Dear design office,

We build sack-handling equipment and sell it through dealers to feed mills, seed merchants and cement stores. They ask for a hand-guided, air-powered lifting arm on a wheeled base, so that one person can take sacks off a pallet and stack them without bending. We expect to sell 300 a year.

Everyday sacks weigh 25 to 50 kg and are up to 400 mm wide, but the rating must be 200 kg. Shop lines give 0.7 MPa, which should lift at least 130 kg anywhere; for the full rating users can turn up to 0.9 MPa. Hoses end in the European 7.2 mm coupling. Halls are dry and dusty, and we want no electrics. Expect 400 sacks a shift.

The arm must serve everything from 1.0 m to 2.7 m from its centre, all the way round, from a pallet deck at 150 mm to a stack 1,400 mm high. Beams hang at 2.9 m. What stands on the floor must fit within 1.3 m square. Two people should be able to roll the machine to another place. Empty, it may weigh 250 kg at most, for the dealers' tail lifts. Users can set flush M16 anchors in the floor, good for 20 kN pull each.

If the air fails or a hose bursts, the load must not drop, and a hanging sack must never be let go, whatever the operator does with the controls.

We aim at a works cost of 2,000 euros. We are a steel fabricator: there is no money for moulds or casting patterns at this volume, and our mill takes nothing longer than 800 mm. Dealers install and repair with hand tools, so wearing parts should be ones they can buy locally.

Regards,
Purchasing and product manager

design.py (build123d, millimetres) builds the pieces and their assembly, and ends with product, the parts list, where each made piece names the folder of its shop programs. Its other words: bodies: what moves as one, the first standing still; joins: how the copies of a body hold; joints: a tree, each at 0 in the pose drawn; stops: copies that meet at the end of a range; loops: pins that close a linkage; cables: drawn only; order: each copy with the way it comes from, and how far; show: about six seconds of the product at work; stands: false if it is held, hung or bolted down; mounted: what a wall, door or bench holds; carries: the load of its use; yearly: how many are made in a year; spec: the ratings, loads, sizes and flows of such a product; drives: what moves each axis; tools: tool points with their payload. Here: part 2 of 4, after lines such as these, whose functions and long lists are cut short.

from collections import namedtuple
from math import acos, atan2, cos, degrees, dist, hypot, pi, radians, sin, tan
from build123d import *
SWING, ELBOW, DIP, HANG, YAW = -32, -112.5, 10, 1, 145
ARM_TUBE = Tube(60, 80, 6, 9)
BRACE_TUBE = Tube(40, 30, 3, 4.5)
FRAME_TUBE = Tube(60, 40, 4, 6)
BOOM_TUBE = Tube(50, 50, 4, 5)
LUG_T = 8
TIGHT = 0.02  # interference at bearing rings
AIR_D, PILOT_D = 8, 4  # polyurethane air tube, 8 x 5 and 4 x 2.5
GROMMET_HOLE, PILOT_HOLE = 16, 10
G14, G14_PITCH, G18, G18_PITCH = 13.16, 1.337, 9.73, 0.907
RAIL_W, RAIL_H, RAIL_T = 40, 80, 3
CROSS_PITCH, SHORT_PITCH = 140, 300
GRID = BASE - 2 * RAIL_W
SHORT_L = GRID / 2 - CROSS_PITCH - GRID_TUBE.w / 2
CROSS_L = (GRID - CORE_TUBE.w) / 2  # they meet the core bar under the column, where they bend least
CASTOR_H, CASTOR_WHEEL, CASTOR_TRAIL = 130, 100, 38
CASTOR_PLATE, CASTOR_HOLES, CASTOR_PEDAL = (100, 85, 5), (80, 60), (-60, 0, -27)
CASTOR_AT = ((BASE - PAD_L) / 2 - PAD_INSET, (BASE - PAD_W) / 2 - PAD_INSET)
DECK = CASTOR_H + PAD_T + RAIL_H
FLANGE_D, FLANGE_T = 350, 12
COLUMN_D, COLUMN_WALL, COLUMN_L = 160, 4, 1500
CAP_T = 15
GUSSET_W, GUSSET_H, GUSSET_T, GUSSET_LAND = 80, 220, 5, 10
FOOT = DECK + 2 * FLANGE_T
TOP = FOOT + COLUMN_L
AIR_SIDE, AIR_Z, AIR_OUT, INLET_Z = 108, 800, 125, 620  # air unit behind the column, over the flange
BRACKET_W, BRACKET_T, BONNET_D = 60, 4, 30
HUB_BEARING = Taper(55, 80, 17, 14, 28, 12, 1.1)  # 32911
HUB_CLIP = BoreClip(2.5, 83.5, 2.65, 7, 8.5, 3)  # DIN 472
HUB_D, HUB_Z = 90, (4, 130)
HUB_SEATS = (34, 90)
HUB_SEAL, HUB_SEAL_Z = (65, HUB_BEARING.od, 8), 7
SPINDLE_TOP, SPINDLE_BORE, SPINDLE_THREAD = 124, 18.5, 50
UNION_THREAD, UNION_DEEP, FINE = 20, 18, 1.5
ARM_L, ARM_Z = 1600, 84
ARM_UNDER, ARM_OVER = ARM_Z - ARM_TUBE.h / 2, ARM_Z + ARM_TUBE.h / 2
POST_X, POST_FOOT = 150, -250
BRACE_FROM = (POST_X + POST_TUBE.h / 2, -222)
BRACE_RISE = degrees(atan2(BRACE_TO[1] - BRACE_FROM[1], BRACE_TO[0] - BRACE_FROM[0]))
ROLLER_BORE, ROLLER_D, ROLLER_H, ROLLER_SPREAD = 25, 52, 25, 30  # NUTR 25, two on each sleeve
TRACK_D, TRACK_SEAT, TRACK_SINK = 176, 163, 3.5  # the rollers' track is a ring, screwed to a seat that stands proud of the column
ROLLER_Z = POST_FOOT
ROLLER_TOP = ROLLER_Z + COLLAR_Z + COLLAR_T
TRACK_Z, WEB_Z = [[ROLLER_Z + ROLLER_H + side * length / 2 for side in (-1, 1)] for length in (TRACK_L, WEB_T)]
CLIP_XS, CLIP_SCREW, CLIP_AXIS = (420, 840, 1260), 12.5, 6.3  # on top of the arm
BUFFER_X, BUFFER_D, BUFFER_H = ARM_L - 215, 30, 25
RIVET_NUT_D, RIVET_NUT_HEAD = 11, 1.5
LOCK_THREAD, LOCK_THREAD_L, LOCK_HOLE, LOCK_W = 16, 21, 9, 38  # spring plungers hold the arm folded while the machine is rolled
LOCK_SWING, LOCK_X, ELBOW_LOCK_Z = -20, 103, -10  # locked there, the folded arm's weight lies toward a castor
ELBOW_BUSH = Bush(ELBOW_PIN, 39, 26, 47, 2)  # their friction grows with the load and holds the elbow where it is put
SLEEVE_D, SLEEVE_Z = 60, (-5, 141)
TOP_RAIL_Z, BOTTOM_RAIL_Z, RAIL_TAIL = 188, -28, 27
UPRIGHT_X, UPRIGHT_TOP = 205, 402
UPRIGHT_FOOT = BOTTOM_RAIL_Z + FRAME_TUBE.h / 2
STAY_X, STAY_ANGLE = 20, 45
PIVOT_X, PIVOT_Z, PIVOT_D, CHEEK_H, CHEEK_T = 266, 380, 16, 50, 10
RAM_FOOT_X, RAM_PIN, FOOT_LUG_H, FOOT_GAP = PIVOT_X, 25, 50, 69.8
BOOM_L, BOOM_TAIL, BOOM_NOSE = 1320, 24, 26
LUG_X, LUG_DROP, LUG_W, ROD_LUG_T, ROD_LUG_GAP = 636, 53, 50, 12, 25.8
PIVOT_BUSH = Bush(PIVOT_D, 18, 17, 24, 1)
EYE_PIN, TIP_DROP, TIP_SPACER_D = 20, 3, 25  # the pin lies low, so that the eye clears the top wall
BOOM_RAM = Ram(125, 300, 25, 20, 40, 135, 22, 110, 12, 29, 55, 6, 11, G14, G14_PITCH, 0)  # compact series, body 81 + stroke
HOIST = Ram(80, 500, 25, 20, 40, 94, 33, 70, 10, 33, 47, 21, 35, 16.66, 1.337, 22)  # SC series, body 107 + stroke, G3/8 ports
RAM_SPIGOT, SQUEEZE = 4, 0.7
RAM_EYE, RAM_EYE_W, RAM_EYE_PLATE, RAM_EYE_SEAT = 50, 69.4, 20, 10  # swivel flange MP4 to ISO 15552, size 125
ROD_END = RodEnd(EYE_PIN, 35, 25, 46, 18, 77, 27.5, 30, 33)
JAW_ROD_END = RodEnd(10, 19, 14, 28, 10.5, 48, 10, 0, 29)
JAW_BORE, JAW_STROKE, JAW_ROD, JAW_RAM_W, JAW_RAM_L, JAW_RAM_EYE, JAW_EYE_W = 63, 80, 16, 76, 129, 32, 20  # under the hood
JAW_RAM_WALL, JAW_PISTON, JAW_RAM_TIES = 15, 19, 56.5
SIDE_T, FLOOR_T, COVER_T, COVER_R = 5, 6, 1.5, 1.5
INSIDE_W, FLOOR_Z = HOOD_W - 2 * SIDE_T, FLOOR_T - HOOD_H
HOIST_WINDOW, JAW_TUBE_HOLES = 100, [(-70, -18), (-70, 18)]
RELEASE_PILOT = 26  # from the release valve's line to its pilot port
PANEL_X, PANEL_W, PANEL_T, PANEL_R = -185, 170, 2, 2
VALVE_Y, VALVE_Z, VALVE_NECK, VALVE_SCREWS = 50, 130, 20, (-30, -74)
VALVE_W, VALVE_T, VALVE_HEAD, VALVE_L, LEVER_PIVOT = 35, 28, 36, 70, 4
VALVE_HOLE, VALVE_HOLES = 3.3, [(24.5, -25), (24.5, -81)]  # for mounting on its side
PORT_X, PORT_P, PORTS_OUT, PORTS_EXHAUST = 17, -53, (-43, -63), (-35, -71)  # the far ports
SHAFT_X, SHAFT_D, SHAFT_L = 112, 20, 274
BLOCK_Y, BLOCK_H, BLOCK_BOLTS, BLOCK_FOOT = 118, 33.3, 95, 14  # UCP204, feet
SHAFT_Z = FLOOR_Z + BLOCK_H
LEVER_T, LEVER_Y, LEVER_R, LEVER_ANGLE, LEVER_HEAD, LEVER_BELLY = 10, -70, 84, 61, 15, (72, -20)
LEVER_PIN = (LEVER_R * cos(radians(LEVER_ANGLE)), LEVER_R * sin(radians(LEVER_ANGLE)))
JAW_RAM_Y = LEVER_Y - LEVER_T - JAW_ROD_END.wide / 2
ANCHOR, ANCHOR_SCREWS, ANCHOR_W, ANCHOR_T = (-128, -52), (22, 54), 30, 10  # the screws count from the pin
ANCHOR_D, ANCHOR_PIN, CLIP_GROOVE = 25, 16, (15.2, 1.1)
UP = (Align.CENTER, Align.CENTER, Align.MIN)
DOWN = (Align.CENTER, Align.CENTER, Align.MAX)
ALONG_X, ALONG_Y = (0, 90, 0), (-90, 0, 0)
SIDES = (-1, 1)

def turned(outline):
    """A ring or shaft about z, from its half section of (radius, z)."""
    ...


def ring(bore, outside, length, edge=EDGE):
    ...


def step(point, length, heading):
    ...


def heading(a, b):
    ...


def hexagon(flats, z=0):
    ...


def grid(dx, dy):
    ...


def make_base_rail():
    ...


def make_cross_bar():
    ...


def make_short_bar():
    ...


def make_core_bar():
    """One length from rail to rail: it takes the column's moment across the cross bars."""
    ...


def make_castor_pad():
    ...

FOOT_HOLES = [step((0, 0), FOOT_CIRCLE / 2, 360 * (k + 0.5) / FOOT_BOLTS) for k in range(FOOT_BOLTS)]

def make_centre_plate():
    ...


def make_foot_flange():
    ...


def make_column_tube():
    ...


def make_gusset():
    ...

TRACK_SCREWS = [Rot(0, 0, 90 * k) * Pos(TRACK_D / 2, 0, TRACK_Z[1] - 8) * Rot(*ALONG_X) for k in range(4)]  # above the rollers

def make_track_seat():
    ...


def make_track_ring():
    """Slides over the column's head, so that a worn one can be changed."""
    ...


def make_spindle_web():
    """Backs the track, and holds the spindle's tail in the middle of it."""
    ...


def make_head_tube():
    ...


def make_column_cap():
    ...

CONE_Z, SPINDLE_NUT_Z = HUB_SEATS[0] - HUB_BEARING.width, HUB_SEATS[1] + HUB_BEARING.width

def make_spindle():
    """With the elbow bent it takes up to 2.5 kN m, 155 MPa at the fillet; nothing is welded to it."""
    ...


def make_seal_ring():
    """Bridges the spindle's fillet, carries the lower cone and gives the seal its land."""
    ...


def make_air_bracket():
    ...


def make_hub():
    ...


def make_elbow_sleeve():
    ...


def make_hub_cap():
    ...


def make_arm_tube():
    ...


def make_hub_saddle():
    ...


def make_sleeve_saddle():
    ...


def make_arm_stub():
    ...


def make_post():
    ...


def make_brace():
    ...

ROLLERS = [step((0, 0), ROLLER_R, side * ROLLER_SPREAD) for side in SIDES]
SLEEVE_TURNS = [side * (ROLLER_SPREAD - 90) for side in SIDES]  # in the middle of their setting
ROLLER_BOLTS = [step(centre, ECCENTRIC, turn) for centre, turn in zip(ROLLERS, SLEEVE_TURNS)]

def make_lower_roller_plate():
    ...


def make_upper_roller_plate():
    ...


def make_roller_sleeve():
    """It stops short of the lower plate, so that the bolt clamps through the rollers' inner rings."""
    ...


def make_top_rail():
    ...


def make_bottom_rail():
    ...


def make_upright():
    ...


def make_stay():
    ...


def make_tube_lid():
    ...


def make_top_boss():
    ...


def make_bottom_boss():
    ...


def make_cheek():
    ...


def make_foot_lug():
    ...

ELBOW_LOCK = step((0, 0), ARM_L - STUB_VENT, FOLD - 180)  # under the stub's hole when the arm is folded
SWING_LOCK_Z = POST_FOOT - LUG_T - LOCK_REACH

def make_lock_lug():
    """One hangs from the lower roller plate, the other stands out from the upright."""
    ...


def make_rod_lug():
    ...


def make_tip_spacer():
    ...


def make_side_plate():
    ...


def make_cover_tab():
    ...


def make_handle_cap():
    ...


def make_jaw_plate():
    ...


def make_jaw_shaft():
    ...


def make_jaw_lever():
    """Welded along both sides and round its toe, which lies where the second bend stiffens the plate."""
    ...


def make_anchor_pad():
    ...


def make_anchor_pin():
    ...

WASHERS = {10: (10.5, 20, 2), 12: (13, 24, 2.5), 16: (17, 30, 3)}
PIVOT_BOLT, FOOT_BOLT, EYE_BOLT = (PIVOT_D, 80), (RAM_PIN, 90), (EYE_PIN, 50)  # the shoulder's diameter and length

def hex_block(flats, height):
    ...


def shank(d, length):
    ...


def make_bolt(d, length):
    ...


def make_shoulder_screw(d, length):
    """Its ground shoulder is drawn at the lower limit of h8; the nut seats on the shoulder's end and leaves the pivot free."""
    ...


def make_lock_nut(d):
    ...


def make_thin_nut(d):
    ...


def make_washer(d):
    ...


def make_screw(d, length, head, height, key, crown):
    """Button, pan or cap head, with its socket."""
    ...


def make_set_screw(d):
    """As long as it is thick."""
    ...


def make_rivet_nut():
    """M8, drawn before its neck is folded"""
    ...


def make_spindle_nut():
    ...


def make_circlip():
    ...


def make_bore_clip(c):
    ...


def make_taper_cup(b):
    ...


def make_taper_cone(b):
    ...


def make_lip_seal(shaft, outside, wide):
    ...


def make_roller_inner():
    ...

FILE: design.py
def make_roller_tyre():
    r, rib, race = ROLLER_D / 2, 20.55, 17.05
    half = [(race, 3.05), (rib, 3.05), (rib, 0.5), (r - 1, 0.5), (r, 1.5)]
    return turned(half + [(x, ROLLER_H - z) for x, z in half[::-1]])


def make_bush(b):
    """Pressed in until its flange lies on z = 0."""
    bore, outside, end = b.bore / 2 + 0.015, b.od / 2 + TIGHT, b.t - b.length
    return turned([(bore, end), (outside - 0.3, end), (outside, end + 0.6), (outside, 0),
                   (b.flange / 2, 0), (b.flange / 2, b.t), (bore, b.t)])


BLOCK_RACE, GRUB_L = 28.2, 6
GRUBS = [Rot(0, 0, turn) * Pos(SHAFT_D / 2 + GRUB_L, 0, 14.7) * Rot(*ALONG_X) for turn in (-60, 60)]


def make_pillow_block():
    hub = 31.7
    with BuildPart() as block:
        with BuildSketch():
            RectangleRounded(127, 38, 11)
            with Locations((-BLOCK_BOLTS / 2, 0), (BLOCK_BOLTS / 2, 0)):
                SlotOverall(18, 13, mode=Mode.SUBTRACT)
        extrude(amount=BLOCK_FOOT)
        with BuildSketch(Plane.XZ):
            with Locations((0, BLOCK_H)):
                Circle(hub)
            Polygon((-35, 7), (35, 7), (hub, BLOCK_H), (-hub, BLOCK_H), align=None)
        extrude(amount=11.5, both=True)
        with Locations(Pos(0, 0, BLOCK_H) * Rot(0, 40, 0)):  # grease nipple
            Cylinder(3.5, hub + 3, align=UP)
            Cylinder(2.2, hub + 7, align=UP)
        with Locations((0, 11.5, BLOCK_H), (0, -11.5, BLOCK_H)):
            Cylinder(22, 6, rotation=ALONG_Y, mode=Mode.SUBTRACT)
        with Locations((0, 0, BLOCK_H)):
            Cylinder(BLOCK_RACE / 2 + 3.05, 10, rotation=ALONG_Y, mode=Mode.SUBTRACT)  # the balls' track
            Cylinder(BLOCK_RACE / 2 + 0.05, 40, rotation=ALONG_Y, mode=Mode.SUBTRACT)
    return block.part


def make_pillow_block_ring():
    r, bore = BLOCK_RACE / 2, SHAFT_D / 2
    with BuildPart() as inner:
        add(turned([(bore, -12.7), (r, -12.7), (r, -4.95), (r + 3, -4.95), (r + 3, 4.95), (r, 4.95), (r, 18.3), (bore, 18.3)]))
        with Locations(*GRUBS):
            Cylinder(6 / 2, 2 * GRUB_L, mode=Mode.SUBTRACT)  # M6
    return inner.part


def make_rod_end(e):
    with BuildPart() as body:
        Cylinder(e.eye / 2, e.thick, rotation=ALONG_Y)
        fillet(body.edges().filter_by(GeomType.CIRCLE), 0.15 * e.thick)
        with Locations((0, 0, -e.reach)):
            Cylinder(e.shank / 2, e.reach - (e.ball + e.eye) / 4, align=UP)
        if e.flats:  # a tapped shank
            extrude(hexagon(e.flats + 0.1, -e.reach), amount=e.bore / 2)
            with Locations((0, 0, -e.reach)):
                Cylinder(e.bore / 2, e.thread_l, align=UP, mode=Mode.SUBTRACT)
            with Locations(*[(0, side * (e.thick + e.wide) / 2, 0) for side in SIDES]):  # forged flat beside the eye
                Cylinder(0.8 * e.eye, e.wide, rotation=ALONG_Y, mode=Mode.SUBTRACT)
        Sphere(e.ball / 2 + 0.03, rotation=ALONG_Y, mode=Mode.SUBTRACT)
    return body.part


def make_rod_end_ball(e):
    with BuildPart() as ball:
        Sphere(e.ball / 2, rotation=ALONG_Y)
        Box(2 * e.ball, e.wide, 2 * e.ball, mode=Mode.INTERSECT)
        Cylinder(e.bore / 2 + 0.02, 2 * e.ball, rotation=ALONG_Y, mode=Mode.SUBTRACT)
    return ball.part


# ---- Bought: tie-rod cylinders, along z from the rear cap's outer face

def barrel_length(c):
    return c.stroke + c.piston + 2 * RAM_SPIGOT


def ram_length(c):
    return barrel_length(c) + 2 * c.cap_l


def rod_shoulder(c):
    """Where the rod's thread begins, drawn in."""
    return ram_length(c) + c.out


def ram_cap(c, port):
    """An end cap with its spigot at +z, a cushion chamber and a port that looks that way round."""
    with BuildPart() as cap:
        with BuildSketch():
            RectangleRounded(c.cap, c.cap, 0.09 * c.cap)
        extrude(amount=c.cap_l)
        Cylinder(c.bore / 2, c.cap_l + RAM_SPIGOT, align=UP)
        with Locations((0, 0, c.cap_l / 3)):
            Cylinder(c.rod / 2 + 4, c.cap_l, align=UP, mode=Mode.SUBTRACT)
        with Locations(*grid(c.ties, c.ties)):
            Hole(c.tie / 2 + 0.2)
            Cylinder(0.8 * c.tie + 0.2, 18, align=UP, mode=Mode.SUBTRACT)
        with Locations(Rot(0, 0, port) * Pos(0, 0, c.cap_l / 2) * Rot(*ALONG_X)):
            Cylinder(4, c.cap, align=UP, mode=Mode.SUBTRACT)
            with Locations((0, 0, c.cap / 2 - 13)):
                Cylinder(c.port / 2, c.cap, align=UP, mode=Mode.SUBTRACT)
            if c.needle:
                with Locations((0, c.needle, c.cap / 2)):  # the cushion's screw, sunk beside the port
                    Cylinder(5, 3, align=DOWN, mode=Mode.SUBTRACT)
                    Cylinder(3, 3, align=DOWN)
                    Box(6, 1, 1.5, align=DOWN, mode=Mode.SUBTRACT)
    return cap.part


def make_rear_cap(c, port):
    return ram_cap(c, port)


def make_ram_eye():
    """Its face lies on z = 0, against the rear cap."""
    c = BOOM_RAM
    with BuildPart() as eye:
        with BuildSketch():
            RectangleRounded(c.cap, c.cap, 0.09 * c.cap)
        extrude(amount=-RAM_EYE_PLATE)
        with BuildSketch(Plane.XZ):
            Rectangle(2 * RAM_PIN, RAM_EYE, align=(Align.CENTER, Align.MAX))
            with Locations((0, -RAM_EYE)):
                Circle(RAM_PIN)
                Circle(RAM_PIN / 2 + 0.02, mode=Mode.SUBTRACT)
        extrude(amount=RAM_EYE_W / 2, both=True)
        with Locations(*[Pos(x, y, -RAM_EYE_PLATE) * Rot(180, 0, 0) for x, y in grid(c.ties, c.ties)]):
            CounterBoreHole(13.5 / 2, 20 / 2, RAM_EYE_PLATE - RAM_EYE_SEAT)
    return eye.part


def make_front_cap(c, port):
    with BuildPart() as cap:
        add(ram_cap(c, port))
        with BuildSketch():  # die-cast pockets between diagonal ribs
            with PolarLocations(0.36 * c.cap, 4):
                Trapezoid(0.5 * c.cap, 0.17 * c.cap, 50, rotation=90)
        extrude(amount=4, mode=Mode.SUBTRACT)
        Cylinder(c.nose / 2, c.nose_l, align=DOWN)
        Hole(c.rod / 2 + 0.04)
        with Locations((0, 0, 3 - c.nose_l)):
            Cylinder(c.rod / 2 + 4, 7, align=UP, mode=Mode.SUBTRACT)  # rod seal
    return cap.part


def make_barrel(c):
    return ring(c.bore, c.bore + 6, barrel_length(c), edge=0)


TIE_TAP = 16


def make_tie_rod(c):
    with BuildPart() as rod:
        Cylinder(c.tie / 2, ram_length(c), align=UP)
        with Locations((0, 0, 0), (0, 0, ram_length(c) - 18)):  # sleeve nuts, tapped for a mounting
            Cylinder(0.8 * c.tie, 18, align=UP)
        with Locations((0, 0, 0), (0, 0, ram_length(c) - TIE_TAP)):
            Cylinder(c.tie / 2, TIE_TAP, align=UP, mode=Mode.SUBTRACT)
    return rod.part


def seal_places(c):
    return [c.cap_l + RAM_SPIGOT + z for z in (3, c.piston - 9)]


def make_piston_rod(c):
    low, r, cushion = c.cap_l + RAM_SPIGOT, c.bore / 2, c.rod / 2 + 3.5
    high, shoulder = low + c.piston, rod_shoulder(c)
    with BuildPart() as rod:
        add(turned([(0, low - 18), (cushion, low - 18), (cushion, low), (r - 0.5, low), (r - 0.5, low + 11), (r - 0.05, low + 11),
                    (r - 0.05, high - 11), (r - 0.5, high - 11), (r - 0.5, high), (cushion, high),
                    (cushion, high + 18), (c.rod / 2, high + 18),
                    (c.rod / 2, shoulder), (c.thread / 2, shoulder), (c.thread / 2, shoulder + c.thread_l), (0, shoulder + c.thread_l)]))
        with Locations(*[(0, 0, z) for z in seal_places(c)]):
            add(ring(c.bore - 10, c.bore, 6, edge=0), mode=Mode.SUBTRACT)
    return rod.part


def lipped_ring(back, lip, wide):
    """A seal that fills its groove's width at the back and narrows to a lip."""
    flank = back + (lip - back) / 3
    return turned([(back, 0), (flank, 0), (lip, 0.4 * wide), (lip, 0.6 * wide), (flank, wide), (back, wide)])


def make_piston_seal(c):
    return lipped_ring(c.bore / 2 - 5, c.bore / 2 + SQUEEZE, 6)


def make_rod_seal(c):
    return lipped_ring(c.rod / 2 + 4, c.rod / 2 - SQUEEZE, 7)


JAW_PORTS = (JAW_RAM_WALL - 7, JAW_RAM_L - JAW_RAM_WALL + 7)


def make_jaw_cylinder():
    with BuildPart() as body:
        with BuildSketch():
            RectangleRounded(JAW_RAM_W, JAW_RAM_W, 8)
            with PolarLocations(JAW_RAM_W / 2, 3, start_angle=90, angular_range=270):  # sensor grooves
                Rectangle(6, 5, mode=Mode.SUBTRACT)
        extrude(amount=JAW_RAM_L)
        with BuildSketch(Plane.XZ):
            Rectangle(2 * ANCHOR_PIN, JAW_RAM_EYE, align=(Align.CENTER, Align.MAX))
            with Locations((0, -JAW_RAM_EYE)):
                Circle(ANCHOR_PIN)
                Circle(ANCHOR_PIN / 2, mode=Mode.SUBTRACT)
        extrude(amount=JAW_EYE_W / 2, both=True)
        with Locations((0, 0, JAW_RAM_WALL)):
            Cylinder(JAW_BORE / 2, JAW_STROKE + JAW_PISTON, align=UP, mode=Mode.SUBTRACT)
            Cylinder(JAW_ROD / 2 + 0.04, JAW_RAM_L, align=UP, mode=Mode.SUBTRACT)
        for z in JAW_PORTS:
            with Locations((JAW_RAM_W / 2, 0, z)):
                Cylinder(G14 / 2, 9, rotation=ALONG_X, align=DOWN, mode=Mode.SUBTRACT)
                Cylinder(3, 18, rotation=ALONG_X, align=DOWN, mode=Mode.SUBTRACT)
            with Locations((JAW_RAM_W / 2 - 16, 0, z + (4 if z < JAW_RAM_L / 2 else -4))):
                Cylinder(2.5, 8, mode=Mode.SUBTRACT)
        with Locations(*[(x, y, JAW_RAM_L) for x, y in grid(JAW_RAM_TIES, JAW_RAM_TIES)]):
            Cylinder(5, 8, mode=Mode.SUBTRACT)
    return body.part


JAW_ROD_TOP, JAW_ROD_TAP = JAW_RAM_L + 8, 20


def make_jaw_piston_rod():
    low, high, r, tap = JAW_RAM_WALL, JAW_RAM_WALL + JAW_PISTON, JAW_BORE / 2 - 0.04, JAW_ROD_END.bore / 2
    return turned([(0, low), (r, low), (r, high), (JAW_ROD / 2, high), (JAW_ROD / 2, JAW_ROD_TOP), (tap, JAW_ROD_TOP),
                   (tap, JAW_ROD_TOP - JAW_ROD_TAP), (0, JAW_ROD_TOP - JAW_ROD_TAP)])


# ---- Bought: valves and fittings

def make_valve_head():
    with BuildPart() as head:
        with BuildSketch(Plane.YZ):
            RectangleRounded(VALVE_W, VALVE_HEAD, 3)
        extrude(amount=VALVE_T)
        Cylinder(VALVE_NECK / 2, 8, rotation=ALONG_X, align=DOWN)
        with Locations((LEVER_PIVOT, 0, 0)):
            Sphere(6.05, rotation=ALONG_X, mode=Mode.SUBTRACT)
            Cone(8.5, 3.4, 12, rotation=ALONG_X, align=DOWN, mode=Mode.SUBTRACT)
    return head.part


def make_valve_body():
    with BuildPart() as body:
        with Locations((VALVE_T / 2, 0, -VALVE_HEAD / 2)):
            Box(VALVE_T, VALVE_W, VALVE_L, align=DOWN)
        chamfer(body.edges().filter_by(Axis.Z), 1)
        with Locations((PORT_X, 0, -VALVE_HEAD / 2)):
            Cylinder(5, VALVE_L - 6, align=DOWN, mode=Mode.SUBTRACT)  # the spool's bore
        for side, z, d in [(-1, PORT_P, G14), *[(1, z, G14) for z in PORTS_OUT], *[(-1, z, G18) for z in PORTS_EXHAUST]]:
            with Locations(Pos(PORT_X, side * VALVE_W / 2, z) * Rot(90 * side, 0, 0)):
                Cylinder(d / 2, 9, align=UP, mode=Mode.SUBTRACT)
                Cylinder(3, VALVE_W / 2, align=UP, mode=Mode.SUBTRACT)
        with Locations(*[(0, 0, z) for z in VALVE_SCREWS]):
            Cylinder(4 / 2, 9, rotation=ALONG_X, align=UP, mode=Mode.SUBTRACT)  # M4
        with Locations(*[(x, 0, z) for x, z in VALVE_HOLES]):
            Cylinder(VALVE_HOLE / 2, VALVE_W, rotation=ALONG_Y, mode=Mode.SUBTRACT)
    return body.part


def make_valve_lever():
    with BuildPart() as lever:
        Sphere(6)
        add(turned([(0, 0), (3, 0), (3, 16), (8.5, 26), (8.5, 28), (4.5, 28), (7, 60), (5, 64), (0, 64)]))  # a collar below the grip
    return lever.part


ELBOW_AXIS, ELBOW_REACH = 15.5, 23.5


def make_elbow(thread, flats):
    """A push-in elbow: thread to -z, tube from +x."""
    with BuildPart() as elbow:
        Cylinder(thread / 2, 7, align=DOWN)
        extrude(hexagon(flats), amount=5.5)
        Cylinder(7.5, ELBOW_AXIS + 8, align=UP)
        fillet(elbow.edges().sort_by(Axis.Z)[-1], 3)
        with Locations(Location((0, 0, ELBOW_AXIS), ALONG_X)):
            Cylinder(7, ELBOW_REACH - 2.5, align=UP)
            Cylinder(6, ELBOW_REACH, align=UP)
            Cylinder(AIR_D / 2 + 0.1, ELBOW_REACH, align=UP, mode=Mode.SUBTRACT)
        with Locations((0, 0, ELBOW_AXIS + 5)):
            Cylinder(3, 35, align=DOWN, mode=Mode.SUBTRACT)
    return elbow.part


def make_flow_control(thread, flats):
    """An elbow with a needle, its lock nut and its knob."""
    with BuildPart() as control:
        add(make_elbow(thread, flats))
        extrude(hexagon(8, ELBOW_AXIS + 8), amount=3)
        with Locations((0, 0, ELBOW_AXIS + 11)):
            add(turned([(0, 0), (2.5, 0), (2.5, 4), (5, 4), (5, 9), (0, 9)]))
    return control.part


PILOT_IN, PILOT_REACH = 8, 17
ON_TOP = Pos(0, 0, ELBOW_AXIS)


def pilot_socket():
    with BuildPart() as socket:
        with Locations((0, 0, 6)):
            Cylinder(4.5, PILOT_REACH - 8, align=UP)
            Cylinder(3.8, PILOT_REACH - 6, align=UP)
        with Locations((0, 0, PILOT_REACH)):
            Cylinder(PILOT_D / 2 + 0.1, PILOT_IN + 1, align=DOWN, mode=Mode.SUBTRACT)
    return socket.part


def make_branch_elbow():
    """A push-in elbow with a second socket, for a pilot tube."""
    with BuildPart() as elbow:
        add(make_elbow(G14, 16))
        with Locations(ON_TOP):
            add(pilot_socket())
            Cylinder(1.25, PILOT_REACH, align=UP, mode=Mode.SUBTRACT)
    return elbow.part


SMALL_AXIS, SMALL_REACH, SMALL_BODY, SMALL_IN, SMALL_BORE = 13.5, 18.5, 10.5, 15, 2.8  # the G1/4 elbow for 4 mm tube


def make_pilot_elbow():
    with BuildPart() as elbow:
        Cylinder(G14 / 2, 7, align=DOWN)
        extrude(hexagon(16), amount=5.5)
        Cylinder(SMALL_BODY / 2, SMALL_AXIS + SMALL_BODY / 2, align=UP)
        fillet(elbow.edges().sort_by(Axis.Z)[-1], 2)
        with Locations(Location((0, 0, SMALL_AXIS), ALONG_X)):
            Cylinder(SMALL_BODY / 2 - 0.5, SMALL_REACH - 2.2, align=UP)
            Cylinder(4, SMALL_REACH, align=UP)
            Cylinder(SMALL_BORE / 2, SMALL_REACH, align=UP, mode=Mode.SUBTRACT)
            with Locations((0, 0, SMALL_REACH)):
                Cylinder(PILOT_D / 2 + 0.1, SMALL_IN, align=DOWN, mode=Mode.SUBTRACT)
        with Locations((0, 0, SMALL_AXIS + 2)):
            Cylinder(2, 30, align=DOWN, mode=Mode.SUBTRACT)
    return elbow.part


def make_holding_valve():
    """An elbow with a non-return that its pilot opens; poppet and piston are left out"""
    with BuildPart() as valve:
        add(make_elbow(G14, 17))
        with Locations((0, 0, ELBOW_AXIS + 6)):
            add(hex_block(15, 2))
        with Locations(ON_TOP):
            add(pilot_socket())
    return valve.part


HOLD_L, HOLD_FLATS, HOLD_TAP, GAUGE_CHOKE = 24, 22, 9, 0.5
GAUGE_PORT, PILOT_FROM, PILOT_ON = [Rot(0, 0, turn) * Location((HOLD_FLATS / 2 - 6, 0, z), ALONG_X)
                                    for turn, z in ((0, 6.5), (0, 17.5), (180, 17.5))]


def make_hoist_holding_valve():
    """Straight, G3/8 male at -z and G1/4 female at +z. Its pilot line passes through it, and a choked gauge port taps the
    cylinder's side of its seat; poppet and piston are left out"""
    with BuildPart() as valve:
        with Locations(Rot(0, 0, 30)):
            add(hex_block(HOLD_FLATS, HOLD_L))
        Cylinder(HOIST.port / 2, 7, align=DOWN)
        with Locations(GAUGE_PORT, PILOT_FROM, PILOT_ON):
            add(pilot_socket())
        with Locations((0, 0, HOLD_L / 2)):  # manual release
            Cylinder(2.5, HOLD_FLATS / 2 + 6, rotation=ALONG_Y, align=UP)
        Hole(3.5)
        with Locations(GAUGE_PORT):
            Cylinder(GAUGE_CHOKE / 2, PILOT_REACH, mode=Mode.SUBTRACT)
        with Locations((0, 0, HOLD_L)):
            Cylinder(G14 / 2, HOLD_TAP, align=DOWN, mode=Mode.SUBTRACT)
    return valve.part


def make_reducer():
    """An elbow with a spring bonnet and its locked setting screw; poppet and return valve are left out"""
    with BuildPart() as reducer:
        add(make_elbow(G14, 17))
        with Locations((0, 0, ELBOW_AXIS + 6)):
            add(hex_block(15, 8))
        extrude(hexagon(8, ELBOW_AXIS + 14), amount=3)
        with Locations((0, 0, ELBOW_AXIS + 17)):
            Cylinder(2.5, 4, align=UP)
    return reducer.part


CHECK_REACH = 58


def make_check_elbow():
    with BuildPart() as elbow:
        add(make_elbow(G14, 16))
        with Locations(Location((ELBOW_REACH - 6, 0, ELBOW_AXIS), ALONG_X)):
            add(hex_block(14, 30))
            Cylinder(6, CHECK_REACH - ELBOW_REACH + 6, align=UP)
            Cylinder(AIR_D / 2 + 0.1, CHECK_REACH, align=UP, mode=Mode.SUBTRACT)
    return elbow.part


def make_silencer(thread, flats, height):
    with BuildPart() as silencer:
        Cylinder(thread / 2, 6, align=DOWN)
        extrude(hexagon(flats), amount=4)
        with Locations((0, 0, 4)):
            Cone(0.45 * flats, 0.33 * flats, height - 4, align=UP)
        with Locations((0, 0, height - 3)):
            Cylinder(0.25 * flats, 2 * height, align=DOWN, mode=Mode.SUBTRACT)
    return silencer.part


def make_throttle_silencer(thread, flats, height):
    """A silencer with a needle and its lock nut."""
    with BuildPart() as throttle:
        add(make_silencer(thread, flats, height))
        extrude(hexagon(8, height), amount=3)
        with Locations((0, 0, height + 3)):
            Cylinder(2.5, 7, align=UP)
    return throttle.part


Y_HALF, Y_PITCH = 21, 15


def make_y_piece():
    """One socket at +z, two at -z."""
    with BuildPart() as piece:
        with BuildSketch(Plane.XY.offset(-3)):
            SlotCenterToCenter(Y_PITCH, 14)
        extrude(amount=5.5 - Y_HALF)
        with BuildSketch(Plane.XZ):
            Polygon((-13, -3), (13, -3), (5, 8), (-5, 8), align=None)
        extrude(amount=6, both=True)
        with Locations((0, 0, -4)):
            Cylinder(6.8, Y_HALF + 1.5, align=UP)
        with Locations((0, 0, 4), (-Y_PITCH / 2, 0, -Y_HALF), (Y_PITCH / 2, 0, -Y_HALF)):
            Cylinder(5.8, Y_HALF - 4, align=UP)
            Cylinder(AIR_D / 2 + 0.1, Y_HALF - 4, align=UP, mode=Mode.SUBTRACT)
        Box(Y_PITCH, 5, 10, mode=Mode.SUBTRACT)
        with Locations((0, 0, -9)):  # mounting eye
            Cylinder(3.2 / 2, 20, rotation=ALONG_Y, mode=Mode.SUBTRACT)
    return piece.part


def make_union():
    with BuildPart() as union:
        Cylinder(7, 2 * Y_HALF - 5)
        Cylinder(6, 2 * Y_HALF)
        Hole(AIR_D / 2 + 0.1)
    return union.part


def make_release_valve():
    """In line along z; its pilot port looks up at -x, and the screw beyond that sets its spring. The spool is left out"""
    with BuildPart() as valve:
        add(make_union())
        with Locations((10, 0, 0)):
            Box(RELEASE_PILOT + 20, 20, 16, align=(Align.MAX, Align.CENTER, Align.CENTER))
        Hole(AIR_D / 2 + 0.1)
        with Locations((-RELEASE_PILOT, 0, 0)):
            add(pilot_socket())
        with Locations(Location((-RELEASE_PILOT - 10, 0, 0), (0, -90, 0))):
            add(hex_block(10, 3))
            Cylinder(3, 10, align=UP)
        with Locations((-RELEASE_PILOT / 2, 0, -8)):  # vent
            Cylinder(1.5, 6, align=UP, mode=Mode.SUBTRACT)
    return valve.part


TIE_BUNDLE, TIE_PITCH = 17, 9.4  # it squeezes the tubes a little


def make_cable_tie():
    """Drawn closed round a bundle along z, its tail cut off."""
    with BuildPart() as tie:
        Cylinder(TIE_BUNDLE / 2 + 1.2, 3.6)
        with Locations((TIE_BUNDLE / 2 + 2.3, 0)):
            Box(4.6, 6.4, 6.2)
        Hole(TIE_BUNDLE / 2)
    return tie.part


STEM_HEX_L, ROTOR_TOP = 20, 44  # the hexagon stands clear of the hub's cap


def make_rotary_stem():
    socket, z = AIR_D / 2 + 0.1, STEM_HEX_L
    with BuildPart() as stem:
        add(turned([(0, -36), (7.5, -36), (7.5, -14), (UNION_THREAD / 2, -14), (UNION_THREAD / 2, z), (6, z), (6, z + 4),
                    (8, z + 4), (8, z + 8), (0, z + 8)]))
        add(hex_block(24, z))
        Hole(3)
        with Locations((0, 0, -18)):
            Cylinder(socket, 18, align=DOWN, mode=Mode.SUBTRACT)
    return stem.part


def make_rotary_head():
    socket, z = AIR_D / 2 + 0.1, STEM_HEX_L
    return turned([(6.05, z + 0.2), (18, z + 0.2), (18, z + 10), (15, z + 13), (8, z + 15), (7, ROTOR_TOP), (socket, ROTOR_TOP),
                   (socket, z + 8.05), (8.05, z + 8.05), (8.05, z + 3.95), (6.05, z + 3.95)])


REGULATOR_W, REGULATOR_PORT = 40, -22


def make_filter_regulator():
    """The shoulder under its bonnet lies on z = 0; air enters at +y."""
    with BuildPart() as unit:
        Box(REGULATOR_W, REGULATOR_W, 44, align=DOWN)
        chamfer(unit.edges().filter_by(Axis.Z), 4)
        add(turned([(0, -125), (4, -125), (4, -112), (14, -108), (18, -98), (18, -44), (BONNET_D / 2, -44), (BONNET_D / 2, 14),
                    (12, 14), (12, 18), (14, 18), (13, 46), (0, 46)]))  # bowl, bonnet and knob
        with Locations(Location((REGULATOR_W / 2, 0, REGULATOR_PORT), ALONG_X)):  # gauge
            add(turned([(0, 0), (6, 0), (6, 8), (20, 8), (20, 28), (18, 28), (18, 26), (0, 26)]))
        with Locations((0, 0, REGULATOR_PORT)):
            Cylinder(4, REGULATOR_W, rotation=ALONG_Y, mode=Mode.SUBTRACT)
        with Locations(*[(0, s * REGULATOR_W / 2, REGULATOR_PORT) for s in SIDES]):
            Cylinder(G14 / 2, 22, rotation=ALONG_Y, mode=Mode.SUBTRACT)
    return unit.part


def make_bonnet_nut():
    with BuildPart() as nut:
        add(hex_block(36, 6))
        Hole(BONNET_D / 2)
    return nut.part


SHUT_OFF_L, CHECK_L = 33, 24


def inline_body(length, flats):
    """G1/4 male at -z, female at +z."""
    with BuildPart() as body:
        add(hex_block(flats, length))
        Cylinder(G14 / 2, 9, align=DOWN)
        Hole(4)
        with Locations((0, 0, length)):
            Cylinder(G14 / 2, 10, align=DOWN, mode=Mode.SUBTRACT)
    return body.part


def make_check_valve():
    return inline_body(CHECK_L, 17)


SHUT_OFF_BALL = 12


def make_shut_off_body():
    with BuildPart() as body:
        add(inline_body(SHUT_OFF_L, 20))
        with Locations(Location((0, 0, SHUT_OFF_BALL), ALONG_Y)):
            with Locations((0, 0, 8)):  # stem boss
                Cylinder(6, 7, align=UP)
            Sphere(5.65, mode=Mode.SUBTRACT)
            Cylinder(2.55, 20, align=UP, mode=Mode.SUBTRACT)
    return body.part


def make_shut_off_handle():
    with BuildPart() as handle:
        Sphere(5.6)
        Cylinder(2.5, 20, align=UP)
        Cylinder(3.8, 20, rotation=ALONG_Y, mode=Mode.SUBTRACT)
        with BuildSketch(Plane.XY.offset(15.2)):
            SlotOverall(22, 8, rotation=90)
        extrude(amount=11)
    return handle.part


def make_coupler_plug():
    """Mates with the standard European 7.2 mm air coupling; its thread is G1/4."""
    with BuildPart() as plug:
        add(turned([(0, -8), (G14 / 2, -8), (G14 / 2, 0), (6, 0), (6, 12), (4.5, 13), (4.5, 16),
                    (6, 17), (6, 20), (5, 21), (5, 27), (0, 27)]))
        add(hex_block(17, 6))
        Hole(3.6)
    return plug.part


def make_grommet(wall, hole=GROMMET_HOLE):
    """The groove runs from z = 0 down through the wall."""
    r = hole / 2
    return turned([(r - 2, 2), (r + 2, 2), (r + 3, 0), (r, 0), (r, -wall), (r + 1.2, -wall), (r - 0.5, -wall - 2.5), (r - 2, -wall - 2.5)])


CLIP_LEGS = 1.6


def make_p_clip():
    """The tube runs along x."""
    with BuildPart() as clip:
        with BuildSketch(Plane.YZ):
            Rectangle(CLIP_SCREW + 6, CLIP_LEGS, align=(Align.MIN, Align.MIN))
            with Locations((0, CLIP_AXIS)):
                Circle(CLIP_AXIS - 0.1)
                Circle(AIR_D / 2, mode=Mode.SUBTRACT)
        extrude(amount=6, both=True)
        with Locations((0, CLIP_SCREW)):
            Hole(5.3 / 2)
    return clip.part


def make_buffer():
    with BuildPart() as buffer:
        Cylinder(BUFFER_D / 2, BUFFER_H, align=UP)
        add(shank(8, 20))
    return buffer.part


def make_lock_plunger():
    """Drawn pulled back and resting in its notch; let go, its pin comes 8 out of the thread"""
    r, top = LOCK_THREAD / 2, LOCK_THREAD_L
    with BuildPart() as plunger:
        add(turned([(0, -42), (11, -42), (12.5, -40), (12.5, -26), (6, -24), (6, 0), (r, 0), (r, top - 1), (r - 1, top), (0, top)]))
        with Locations((0, 0, -8)):
            add(hex_block(19, 8))
    return plunger.part


# ---- Bought: castors

CASTOR_AXLE, FORK_W, FORK_T, FORK_TOP = (-CASTOR_TRAIL, 0, CASTOR_WHEEL / 2 - CASTOR_H), 42, 5, -14


def make_castor_plate():
    with BuildPart() as plate:
        with BuildSketch():
            RectangleRounded(*CASTOR_PLATE[:2], 7)
            with Locations(*grid(*CASTOR_HOLES)):
                Circle(9 / 2, mode=Mode.SUBTRACT)
        extrude(amount=-CASTOR_PLATE[2])
        under = FORK_TOP - FORK_T - 0.1
        add(turned([(0, -1), (24, -1), (24, -5), (29, FORK_TOP + 5.1), (6, FORK_TOP + 5.1), (6, under), (9, under), (7, under - 3),
                    (0, under - 3)]))  # race and king pin
    return plate.part


def make_castor_fork():
    with BuildPart() as fork:
        with BuildSketch(Plane.XZ):
            Polygon((32, FORK_TOP), (-69, FORK_TOP), (-52, CASTOR_AXLE[2] - 13), (-26, CASTOR_AXLE[2] - 13),
                    (32, FORK_TOP - 12), align=None)
            fillet(vertices().group_by(Axis.Y)[0], 8)
        extrude(amount=FORK_W / 2 + FORK_T, both=True)
        with Locations((0, 0, FORK_TOP - FORK_T), (-134, 0, 0)):  # open between the legs and over the pedal
            Box(200, FORK_W, 200, align=DOWN, mode=Mode.SUBTRACT)
        with Locations((0, 0, FORK_TOP)):
            Cone(31, 29, 5, align=UP)
            Cylinder(6.1, 20, mode=Mode.SUBTRACT)
        with Locations(Location(CASTOR_AXLE, ALONG_Y)):
            Cylinder(5, FORK_W + 2 * FORK_T)
        for side in SIDES:  # head and nut of the axle
            extrude(Location(CASTOR_AXLE, ALONG_Y) * hexagon(14, side * (FORK_W / 2 + FORK_T)), amount=side * 6)
        with Locations(CASTOR_PEDAL):
            Cylinder(2.5, FORK_W + 2, rotation=ALONG_Y)
    return fork.part


def make_castor_wheel():
    r, hub = CASTOR_WHEEL / 2, FORK_W / 2 - 0.2
    half = [(5.1, hub), (11, hub), (11, 6), (r - 12, 6), (r - 10, 18.5), (r - 4, 18.5), (r, 14)]
    return turned(half + [(x, -z) for x, z in half[::-1]])


def make_castor_pedal():
    with BuildPart() as pedal:
        with BuildSketch(Plane.XZ):
            Circle(4)
            Polygon((0, 3.5), (-18, 0), (-52, -9), (-52, -12), (-17, -3), (0, -3.5), align=None)
            Circle(2.6, mode=Mode.SUBTRACT)
        extrude(amount=FORK_W / 2 - 0.4, both=True)
    return pedal.part


# ---- Where the links and units stand

def facing(origin, z, x=None):
    return Location(Plane(origin, x_dir=x, z_dir=z))


WORLD, FLIP = Pos(), Rot(180, 0, 0)
UPRIGHT_PLATE = Rot(90, 0, 0)  # a flat piece stood up in x and z, its thickness toward -y
AIR = Rot(0, 0, AIR_SIDE) * Pos(0, 0, FOOT)
REGULATOR = AIR * Pos(AIR_OUT, 0, AIR_Z)
SHUT_OFF = REGULATOR * facing((0, REGULATOR_W / 2, REGULATOR_PORT), (0, 1, 0), (0, 0, 1))
SHUT_OFF_STEM = SHUT_OFF * Location((0, 0, SHUT_OFF_BALL), ALONG_Y)
CHECK = SHUT_OFF * Pos(0, 0, SHUT_OFF_L)
COUPLER = CHECK * Pos(0, 0, CHECK_L)
INLET_ELBOW = REGULATOR * facing((0, -REGULATOR_W / 2, REGULATOR_PORT), (0, -1, 0), (0, 0, -1))
CASTORS = [Rot(0, 0, 90 * k) * Pos(*CASTOR_AT, CASTOR_H) for k in range(4)]
FORKS = [place * Rot(0, 0, turn) for place, turn in zip(CASTORS, (150, 270, 270, 270))]
HEAD = Pos(0, 0, TOP)
ARM = HEAD * Rot(0, 0, SWING)
ROLLER_AXES = [ARM * Pos(x, y, ROLLER_Z) * Rot(0, 0, turn) for (x, y), turn in zip(ROLLERS, SLEEVE_TURNS)]
ROLLER_PLACES = [axis * Pos(0, 0, z) for axis in ROLLER_AXES for z in (0, ROLLER_H)]
BUFFER_SEATS = [ARM * facing((BUFFER_X, s * ARM_TUBE.w / 2, ARM_Z), (0, s, 0)) for s in SIDES]
HUB_BEARINGS = [ARM * Pos(0, 0, HUB_SEATS[0]) * FLIP, ARM * Pos(0, 0, HUB_SEATS[1])]
KNUCKLE = ARM * Pos(ARM_L, 0, 0)
FRAME = KNUCKLE * Rot(0, 0, ELBOW)
# Under the plungers' shoulders, looking the way their pins go.
LOCKS = [ARM * facing((LOCK_X, 0, SWING_LOCK_Z), (-1, 0, 0), (0, 0, -1)),
         FRAME * facing((*ELBOW_LOCK, ELBOW_LOCK_Z), (0, 0, 1), (0, -1, 0))]
BOOM = FRAME * Pos(PIVOT_X, 0, PIVOT_Z) * Rot(0, DIP, 0)
LUG = BOOM * Pos(LUG_X, 0, -LUG_DROP)
TIP = BOOM * Pos(BOOM_L, 0, -TIP_DROP)
HANGER = TIP * Rot(0, HANG - DIP, 0)
DROP = FLOOR_Z + rod_shoulder(HOIST) + HOIST.thread / 2 + ROD_END.reach
HOOD = HANGER * Rot(0, 0, YAW) * Pos(0, 0, -DROP)
HOIST_AT = HOOD * Pos(0, 0, FLOOR_Z)
CHEEK_OUT, FOOT_OUT, LUG_OUT = FRAME_TUBE.w / 2 + CHEEK_T, FOOT_GAP / 2 + CHEEK_T, ROD_LUG_GAP / 2 + ROD_LUG_T
# Under the heads of the shoulder screws, and at their shoulders' ends.
PIVOT_HEAD, FOOT_HEAD, LUG_HEAD, TIP_HEAD = [place * Location((0, y, 0), ALONG_Y) for place, y in (
    (BOOM, CHEEK_OUT), (FRAME * Pos(RAM_FOOT_X, 0, BOTTOM_RAIL_Z), FOOT_OUT), (LUG, LUG_OUT), (TIP, BOOM_TUBE.w / 2))]
PIVOT_END, FOOT_END, *EYE_ENDS = [place * Pos(0, 0, -length) * FLIP for place, (_, length) in (
    (PIVOT_HEAD, PIVOT_BOLT), (FOOT_HEAD, FOOT_BOLT), (LUG_HEAD, EYE_BOLT), (TIP_HEAD, EYE_BOLT))]


def reach_angle(centre, radius, anchor, span):
    """The angle at a lever's centre between the cylinder's anchor and its rod eye, at that pin distance."""
    base = dist(centre, anchor)
    return degrees(acos((base ** 2 + radius ** 2 - span ** 2) / (2 * base * radius)))


# Boom cylinder: its stroke sets the boom's range.
PIVOT, RAM_FOOT, LUG_R = (PIVOT_X, PIVOT_Z), (RAM_FOOT_X, BOTTOM_RAIL_Z), hypot(LUG_X, LUG_DROP)
LUG_PIN = step(step(PIVOT, LUG_X, -DIP), LUG_DROP, -DIP - 90)
RAM_SPAN = dist(RAM_FOOT, LUG_PIN)
RAM_SHUT = RAM_EYE + rod_shoulder(BOOM_RAM) + BOOM_RAM.thread / 2 + ROD_END.reach
RAM_OUT = RAM_SPAN - RAM_SHUT
BOOM_RANGE = [reach_angle(PIVOT, LUG_R, RAM_FOOT, span) - reach_angle(PIVOT, LUG_R, RAM_FOOT, RAM_SPAN)
              for span in (RAM_SHUT, RAM_SHUT + BOOM_RAM.stroke)]
RAM_HINGE = FRAME * Pos(RAM_FOOT_X, 0, BOTTOM_RAIL_Z)
RAM = RAM_HINGE * Rot(0, 90 - heading(RAM_FOOT, LUG_PIN), 0) * Pos(0, 0, RAM_EYE)
RAM_ROD = RAM * Pos(0, 0, RAM_OUT)
RAM_ROD_END = RAM * Pos(0, 0, RAM_SPAN - RAM_EYE)
RAM_FRONT, HOIST_FRONT = RAM * Pos(0, 0, ram_length(BOOM_RAM)) * FLIP, HOIST_AT * Pos(0, 0, ram_length(HOIST)) * FLIP
RAM_PORTS, HOIST_PORTS = (270, 180), (0, 90)  # rear and front, about each cap's own axis


def port(cap, c, turn):
    return cap * Rot(0, 0, turn) * Pos(c.cap / 2, 0, c.cap_l / 2) * Rot(*ALONG_X)


RAM_ELBOW = port(RAM, BOOM_RAM, RAM_PORTS[0]) * Rot(0, 0, 240)
HOIST_HOLD = port(HOIST_FRONT, HOIST, HOIST_PORTS[1]) * Rot(0, 0, 180)
HOIST_ELBOW = HOIST_HOLD * Pos(0, 0, HOLD_L)

# Jaws: the second half of the gripper is the first turned half round.
HALVES = [HOOD, HOOD * Rot(0, 0, 180)]
JAWS = [half * Pos(SHAFT_X, 0, SHAFT_Z) for half in HALVES]
BLOCKS = [half * Pos(SHAFT_X, s * BLOCK_Y, FLOOR_Z) for half in HALVES for s in SIDES]
BLOCK_RINGS = [jaw * facing((0, s * BLOCK_Y, 0), (0, -s, 0), (0, 0, 1)) for jaw in JAWS for s in SIDES]
GRUB_PLACES = [seat * grub for seat in BLOCK_RINGS for grub in GRUBS]
SHAFT_AT, JAW_PIN = (SHAFT_X, SHAFT_Z), (SHAFT_X + LEVER_PIN[0], SHAFT_Z + LEVER_PIN[1])
JAW_SPAN = dist(ANCHOR, JAW_PIN)
JAW_OPEN = reach_angle(SHAFT_AT, LEVER_R, ANCHOR, JAW_SPAN) - reach_angle(SHAFT_AT, LEVER_R, ANCHOR, JAW_SPAN - JAW_STROKE)
ANCHORS = [half * facing((ANCHOR[0], ANCHOR_T - INSIDE_W / 2, ANCHOR[1]), (0, 1, 0), (1, 0, 0)) for half in HALVES]
JAW_HINGES = [half * Pos(ANCHOR[0], JAW_RAM_Y, ANCHOR[1]) for half in HALVES]
JAW_RAMS = [hinge * Rot(0, 90 - heading(ANCHOR, JAW_PIN), 0) * Pos(0, 0, JAW_RAM_EYE) for hinge in JAW_HINGES]
JAW_EYES = [ram * Pos(0, 0, JAW_SPAN - JAW_RAM_EYE) for ram in JAW_RAMS]
HOLDING_VALVES, JAW_ELBOWS = [[ram * Pos(JAW_RAM_W / 2, 0, z) * Rot(*ALONG_X) * Rot(0, 0, turn) for ram, turn in zip(JAW_RAMS, turns)]
                              for z, turns in zip(JAW_PORTS, ((80, 150), (30, 125)))]

# Hand valves: lift, then jaws.
VALVES = [HOOD * Pos(PANEL_X, s * VALVE_Y, VALVE_Z) for s in SIDES]


def valve_port(valve, side, z, rise=0):
    return valve * facing((PORT_X, side * VALVE_W / 2, z), (0, side, 0), (cos(radians(rise)), 0, sin(radians(rise))))


VALVE_INLETS = [valve_port(valve, -1, PORT_P, rise) for valve, rise in zip(VALVES, (25, 45))]
VALVE_OUTLETS = [valve_port(VALVES[0], 1, PORTS_OUT[0]), *[valve_port(VALVES[1], 1, z) for z in PORTS_OUT]]
PILOT_OUTLET = valve_port(VALVES[0], 1, PORTS_OUT[1], 10)

LOWERING_PORT, *EXHAUSTS = [valve_port(valve, -1, z) for valve in VALVES for z in PORTS_EXHAUST]

# Push-in pieces that hang in the tubes.
UNION = FRAME * facing((84, -30, 456), (1, -0.1, -0.05))
SUPPLY_Y = HOOD * facing((66, -48, 318), (0.45, 0.15, 0.9), (0.9, 0, -0.45))
LIFT_Y = HOIST_ELBOW * facing((ELBOW_REACH + 8 + Y_HALF, -Y_PITCH / 2, ELBOW_AXIS), (1, 0, 0), (0, 1, 0))
JAW_YS = [HOOD * Pos(x, y, z) * Rot(0, 0, 90) for (x, y), z in zip(JAW_TUBE_HOLES, (-40, -76))]
RELEASE = HOOD * Pos(*JAW_TUBE_HOLES[1], -30)
TIE = HOOD * facing((14, -64, 215), (0.5, 0, 0.87), (0.87, 0, -0.5))

if __name__ == "__main__":
    rail, cross_bar, short_bar, pad, gusset = make_base_rail(), make_cross_bar(), make_short_bar(), make_castor_pad(), make_gusset()
    castor_plate, fork, wheel, pedal = make_castor_plate(), make_castor_fork(), make_castor_wheel(), make_castor_pedal()
    hub_cup, hub_cone, hub_clip = make_taper_cup(HUB_BEARING), make_taper_cone(HUB_BEARING), make_bore_clip(HUB_CLIP)
    elbow_bush, rivet_nut, eye_bolt = make_bush(ELBOW_BUSH), make_rivet_nut(), make_shoulder_screw(*EYE_BOLT)
    roller_inner, roller_tyre, roller_sleeve = make_roller_inner(), make_roller_tyre(), make_roller_sleeve()
    lid, cheek, foot_lug = make_tube_lid(), make_cheek(), make_foot_lug()
    lock_lug, lock_plunger = make_lock_lug(), make_lock_plunger()
    rod_lug, bush, tip_spacer = make_rod_lug(), make_bush(PIVOT_BUSH), make_tip_spacer()
    side_plate, tab, handle_cap = make_side_plate(), make_cover_tab(), make_handle_cap()
    anchor_pad, anchor_pin, circlip = make_anchor_pad(), make_anchor_pin(), make_circlip()
    jaw_plate, jaw_shaft, jaw_lever = make_jaw_plate(), make_jaw_shaft(), make_jaw_lever()
    block, block_ring = make_pillow_block(), make_pillow_block_ring()
    jaw_cylinder, jaw_rod = make_jaw_cylinder(), make_jaw_piston_rod()
    jaw_eye, jaw_ball, jam_nut = make_rod_end(JAW_ROD_END), make_rod_end_ball(JAW_ROD_END), make_thin_nut(10)
    valve_head, valve_body, valve_lever = make_valve_head(), make_valve_body(), make_valve_lever()
    silencer, y_piece, clip, buffer = make_silencer(G18, 12, 18), make_y_piece(), make_p_clip(), make_buffer()
    flow_control, holding_valve, jaw_elbow = make_flow_control(G14, 16), make_holding_valve(), make_branch_elbow()
    ram_tie, ram_seal = make_tie_rod(BOOM_RAM), make_piston_seal(BOOM_RAM)
    hoist_tie, hoist_seal = make_tie_rod(HOIST), make_piston_seal(HOIST)
    boom_grommet, cover_grommet = make_grommet(BOOM_TUBE.wall), make_grommet(COVER_T)
    washer, nut = {d: make_washer(d) for d in WASHERS}, {d: make_lock_nut(d) for d in (10, 12, 16, 20)}
    m8x12, m10x25, m10x35, m10x40, m12x90 = make_bolt(8, 12), make_bolt(10, 25), make_bolt(10, 35), make_bolt(10, 40), make_bolt(12, 90)
    m4x8, m5x8, m6x8 = make_screw(4, 8, 8, 3.1, 2.5, 1.7), make_screw(5, 8, 9.5, 2.75, 3, 2.3), make_screw(6, 8, 10.5, 3.3, 4, 2.8)
    button_m8, grub_screw = make_screw(8, 16, 14, 4.4, 5, 3.7), make_set_screw(GRUB_L)
    cap_m10, cap_m12 = make_screw(10, 20, 16, 10, 8, 1), make_screw(12, 25, 18, 12, 10, 1.2)
    grid_z, far = DECK - RAIL_H / 2, Rot(90, 0, 0)
    near = Rot(*ALONG_Y)

    assembly = Compound(children=[
        *[Rot(0, 0, 90 * k) * Pos(0, GRID / 2, grid_z) * near * rail for k in range(4)],  # Base rail
        *[Pos(s * (GRID - CROSS_L) / 2, k * CROSS_PITCH, grid_z) * Rot(0, 0, 90 - 90 * s) * cross_bar
          for s in SIDES for k in (-1, 0, 1)],  # Cross bar
        *[Pos(k * SHORT_PITCH, s * (GRID - SHORT_L) / 2, grid_z) * Rot(0, 0, 90) * short_bar for s in SIDES for k in SIDES],  # Short bar
        Pos(0, 0, grid_z) * Rot(0, 0, 90) * make_core_bar(),  # Core bar-1
        *[place * pad for place in CASTORS],  # Castor pad
        Pos(0, 0, DECK) * make_centre_plate(),  # Centre plate-1
        *[place * castor_plate for place in CASTORS],  # Castor plate
        *[place * fork for place in FORKS],  # Castor fork
        *[place * Location(CASTOR_AXLE, ALONG_Y) * wheel for place in FORKS],  # Castor wheel
        *[place * Pos(CASTOR_PEDAL) * pedal for place in FORKS],  # Castor pedal
        *[place * Pos(x, y, -CASTOR_PLATE[2]) * FLIP * m8x12 for place in CASTORS for x, y in grid(*CASTOR_HOLES)],  # Castor bolt

        Pos(0, 0, FOOT - FLANGE_T) * make_foot_flange(),  # Foot flange-1
        AIR * make_column_tube(),  # Column tube-1
        *[Rot(0, 0, 45 + 90 * k) * Pos(COLUMN_D / 2, GUSSET_T / 2, FOOT) * UPRIGHT_PLATE * gusset for k in range(4)],  # Gusset
        HEAD * make_track_seat(),  # Track seat-1
        HEAD * make_track_ring(),  # Track ring-1
        *[HEAD * seat * Pos(0, 0, -TRACK_SINK) * m6x8 for seat in TRACK_SCREWS],  # Track screw
        HEAD * Pos(0, 0, WEB_Z[0]) * make_spindle_web(),  # Spindle web-1
        HEAD * Pos(0, 0, TRACK_Z[1]) * make_head_tube(),  # Head tube-1
        HEAD * Pos(0, 0, -CAP_T) * make_column_cap(),  # Column cap-1
        HEAD * make_spindle(),  # Spindle-1
        HEAD * make_seal_ring(),  # Seal ring-1
        AIR * Pos(0, 0, AIR_Z) * make_air_bracket(),  # Air bracket-1
        *[Pos(x, y, FOOT) * washer[10] for x, y in FOOT_HOLES],  # Foot washer
        *[Pos(x, y, FOOT + WASHERS[10][2]) * m10x25 for x, y in FOOT_HOLES],  # Foot bolt
        REGULATOR * make_filter_regulator(),  # Filter regulator-1
        REGULATOR * Pos(0, 0, BRACKET_T) * make_bonnet_nut(),  # Bonnet nut-1
        SHUT_OFF * make_shut_off_body(),  # Shutoff body-1
        SHUT_OFF_STEM * make_shut_off_handle(),  # Shutoff handle-1
        COUPLER * make_coupler_plug(),  # Coupler plug-1
        CHECK * make_check_valve(),  # Check valve-1
        INLET_ELBOW * make_elbow(G14, 16),  # Inlet elbow-1
        AIR * Location((COLUMN_D / 2, 0, INLET_Z), ALONG_X) * make_grommet(COLUMN_WALL + 1),  # Column grommet-1

        ARM * make_hub(),  # Hub-1
        ARM * Pos(0, 0, ARM_Z) * make_arm_tube(),  # Arm tube-1
        ARM * Pos(0, 0, ARM_Z) * make_hub_saddle(),  # Hub saddle-1
        KNUCKLE * Pos(0, 0, ARM_Z) * Rot(0, 0, 180) * make_sleeve_saddle(),  # Sleeve saddle-1
        KNUCKLE * make_elbow_sleeve(),  # Elbow sleeve-1
        ARM * Pos(0, 0, ARM_UNDER - BRACE_TUBE.h / 2) * make_arm_stub(),  # Arm stub-1
        ARM * Pos(POST_X, 0, POST_FOOT) * Rot(0, -90, 0) * make_post(),  # Post-1
        ARM * Pos(BRACE_FROM[0], 0, BRACE_FROM[1]) * Rot(0, -BRACE_RISE, 0) * make_brace(),  # Brace-1
        ARM * Pos(0, 0, POST_FOOT - LUG_T) * make_lower_roller_plate(),  # Lower roller plate-1
        ARM * Pos(0, 0, ROLLER_TOP) * make_upper_roller_plate(),  # Upper roller plate-1
        *[place * lock_lug for place in LOCKS],  # Lock lug
        *[place * lock_plunger for place in LOCKS],  # Lock plunger
        *[place * FLIP * hub_clip for place in HUB_BEARINGS],  # Hub circlip
        *[place * hub_cup for place in HUB_BEARINGS],  # Hub bearing cup
        *[place * hub_cone for place in HUB_BEARINGS],  # Hub bearing cone
        ARM * Pos(0, 0, HUB_SEAL_Z) * make_lip_seal(*HUB_SEAL),  # Hub seal-1
        HEAD * Pos(0, 0, SPINDLE_NUT_Z) * make_spindle_nut(),  # Spindle nut-1
        ARM * Pos(0, 0, HUB_Z[1]) * make_hub_cap(),  # Hub cap-1
        HEAD * Pos(0, 0, SPINDLE_TOP) * make_rotary_stem(),  # Rotary union stem-1
        ARM * Pos(0, 0, SPINDLE_TOP) * make_rotary_head(),  # Rotary union head-1
        *[axis * roller_sleeve for axis in ROLLER_AXES],  # Roller sleeve
        *[place * roller_inner for place in ROLLER_PLACES],  # Roller inner
        *[place * roller_tyre for place in ROLLER_PLACES],  # Roller tyre
        *[ARM * Pos(x, y, ROLLER_Z - LUG_T) * FLIP * m12x90 for x, y in ROLLER_BOLTS],  # Roller bolt
        *[ARM * Pos(x, y, ROLLER_TOP + LUG_T) * nut[12] for x, y in ROLLER_BOLTS],  # Roller nut
        *[ARM * Pos(x, 0, ARM_OVER) * clip for x in CLIP_XS],  # Tube clip
        *[ARM * Pos(x, CLIP_SCREW, ARM_OVER + CLIP_LEGS) * m5x8 for x in CLIP_XS],  # Clip screw
        *[seat * rivet_nut for seat in BUFFER_SEATS],  # Rivet nut
        *[seat * Pos(0, 0, RIVET_NUT_HEAD) * buffer for seat in BUFFER_SEATS],  # Buffer

        *[KNUCKLE * facing((0, 0, z), (0, 0, s)) * elbow_bush for z, s in zip(SLEEVE_Z, SIDES)],  # Elbow bearing
        FRAME * Pos(0, 0, TOP_RAIL_Z) * make_top_rail(),  # Top rail-1
        FRAME * Pos(0, 0, BOTTOM_RAIL_Z) * make_bottom_rail(),  # Bottom rail-1
        FRAME * Pos(UPRIGHT_X, 0, UPRIGHT_FOOT) * Rot(0, -90, 0) * make_upright(),  # Upright-1
        FRAME * Pos(STAY_X, 0, TOP_RAIL_Z + FRAME_TUBE.h / 2) * Rot(0, -STAY_ANGLE, 0) * make_stay(),  # Stay-1
        FRAME * make_top_boss(),  # Top boss-1
        FRAME * make_bottom_boss(),  # Bottom boss-1
        *[FRAME * place * lid
          for place in (Location((-RAIL_TAIL, 0, TOP_RAIL_Z), (0, -90, 0)), Location((-RAIL_TAIL, 0, BOTTOM_RAIL_Z), (0, -90, 0)),
                        Pos(UPRIGHT_X, 0, UPRIGHT_TOP))],  # Tube lid
        *[FRAME * Pos(PIVOT_X, y, PIVOT_Z) * UPRIGHT_PLATE * cheek for y in (CHEEK_T - CHEEK_OUT, CHEEK_OUT)],  # Cheek
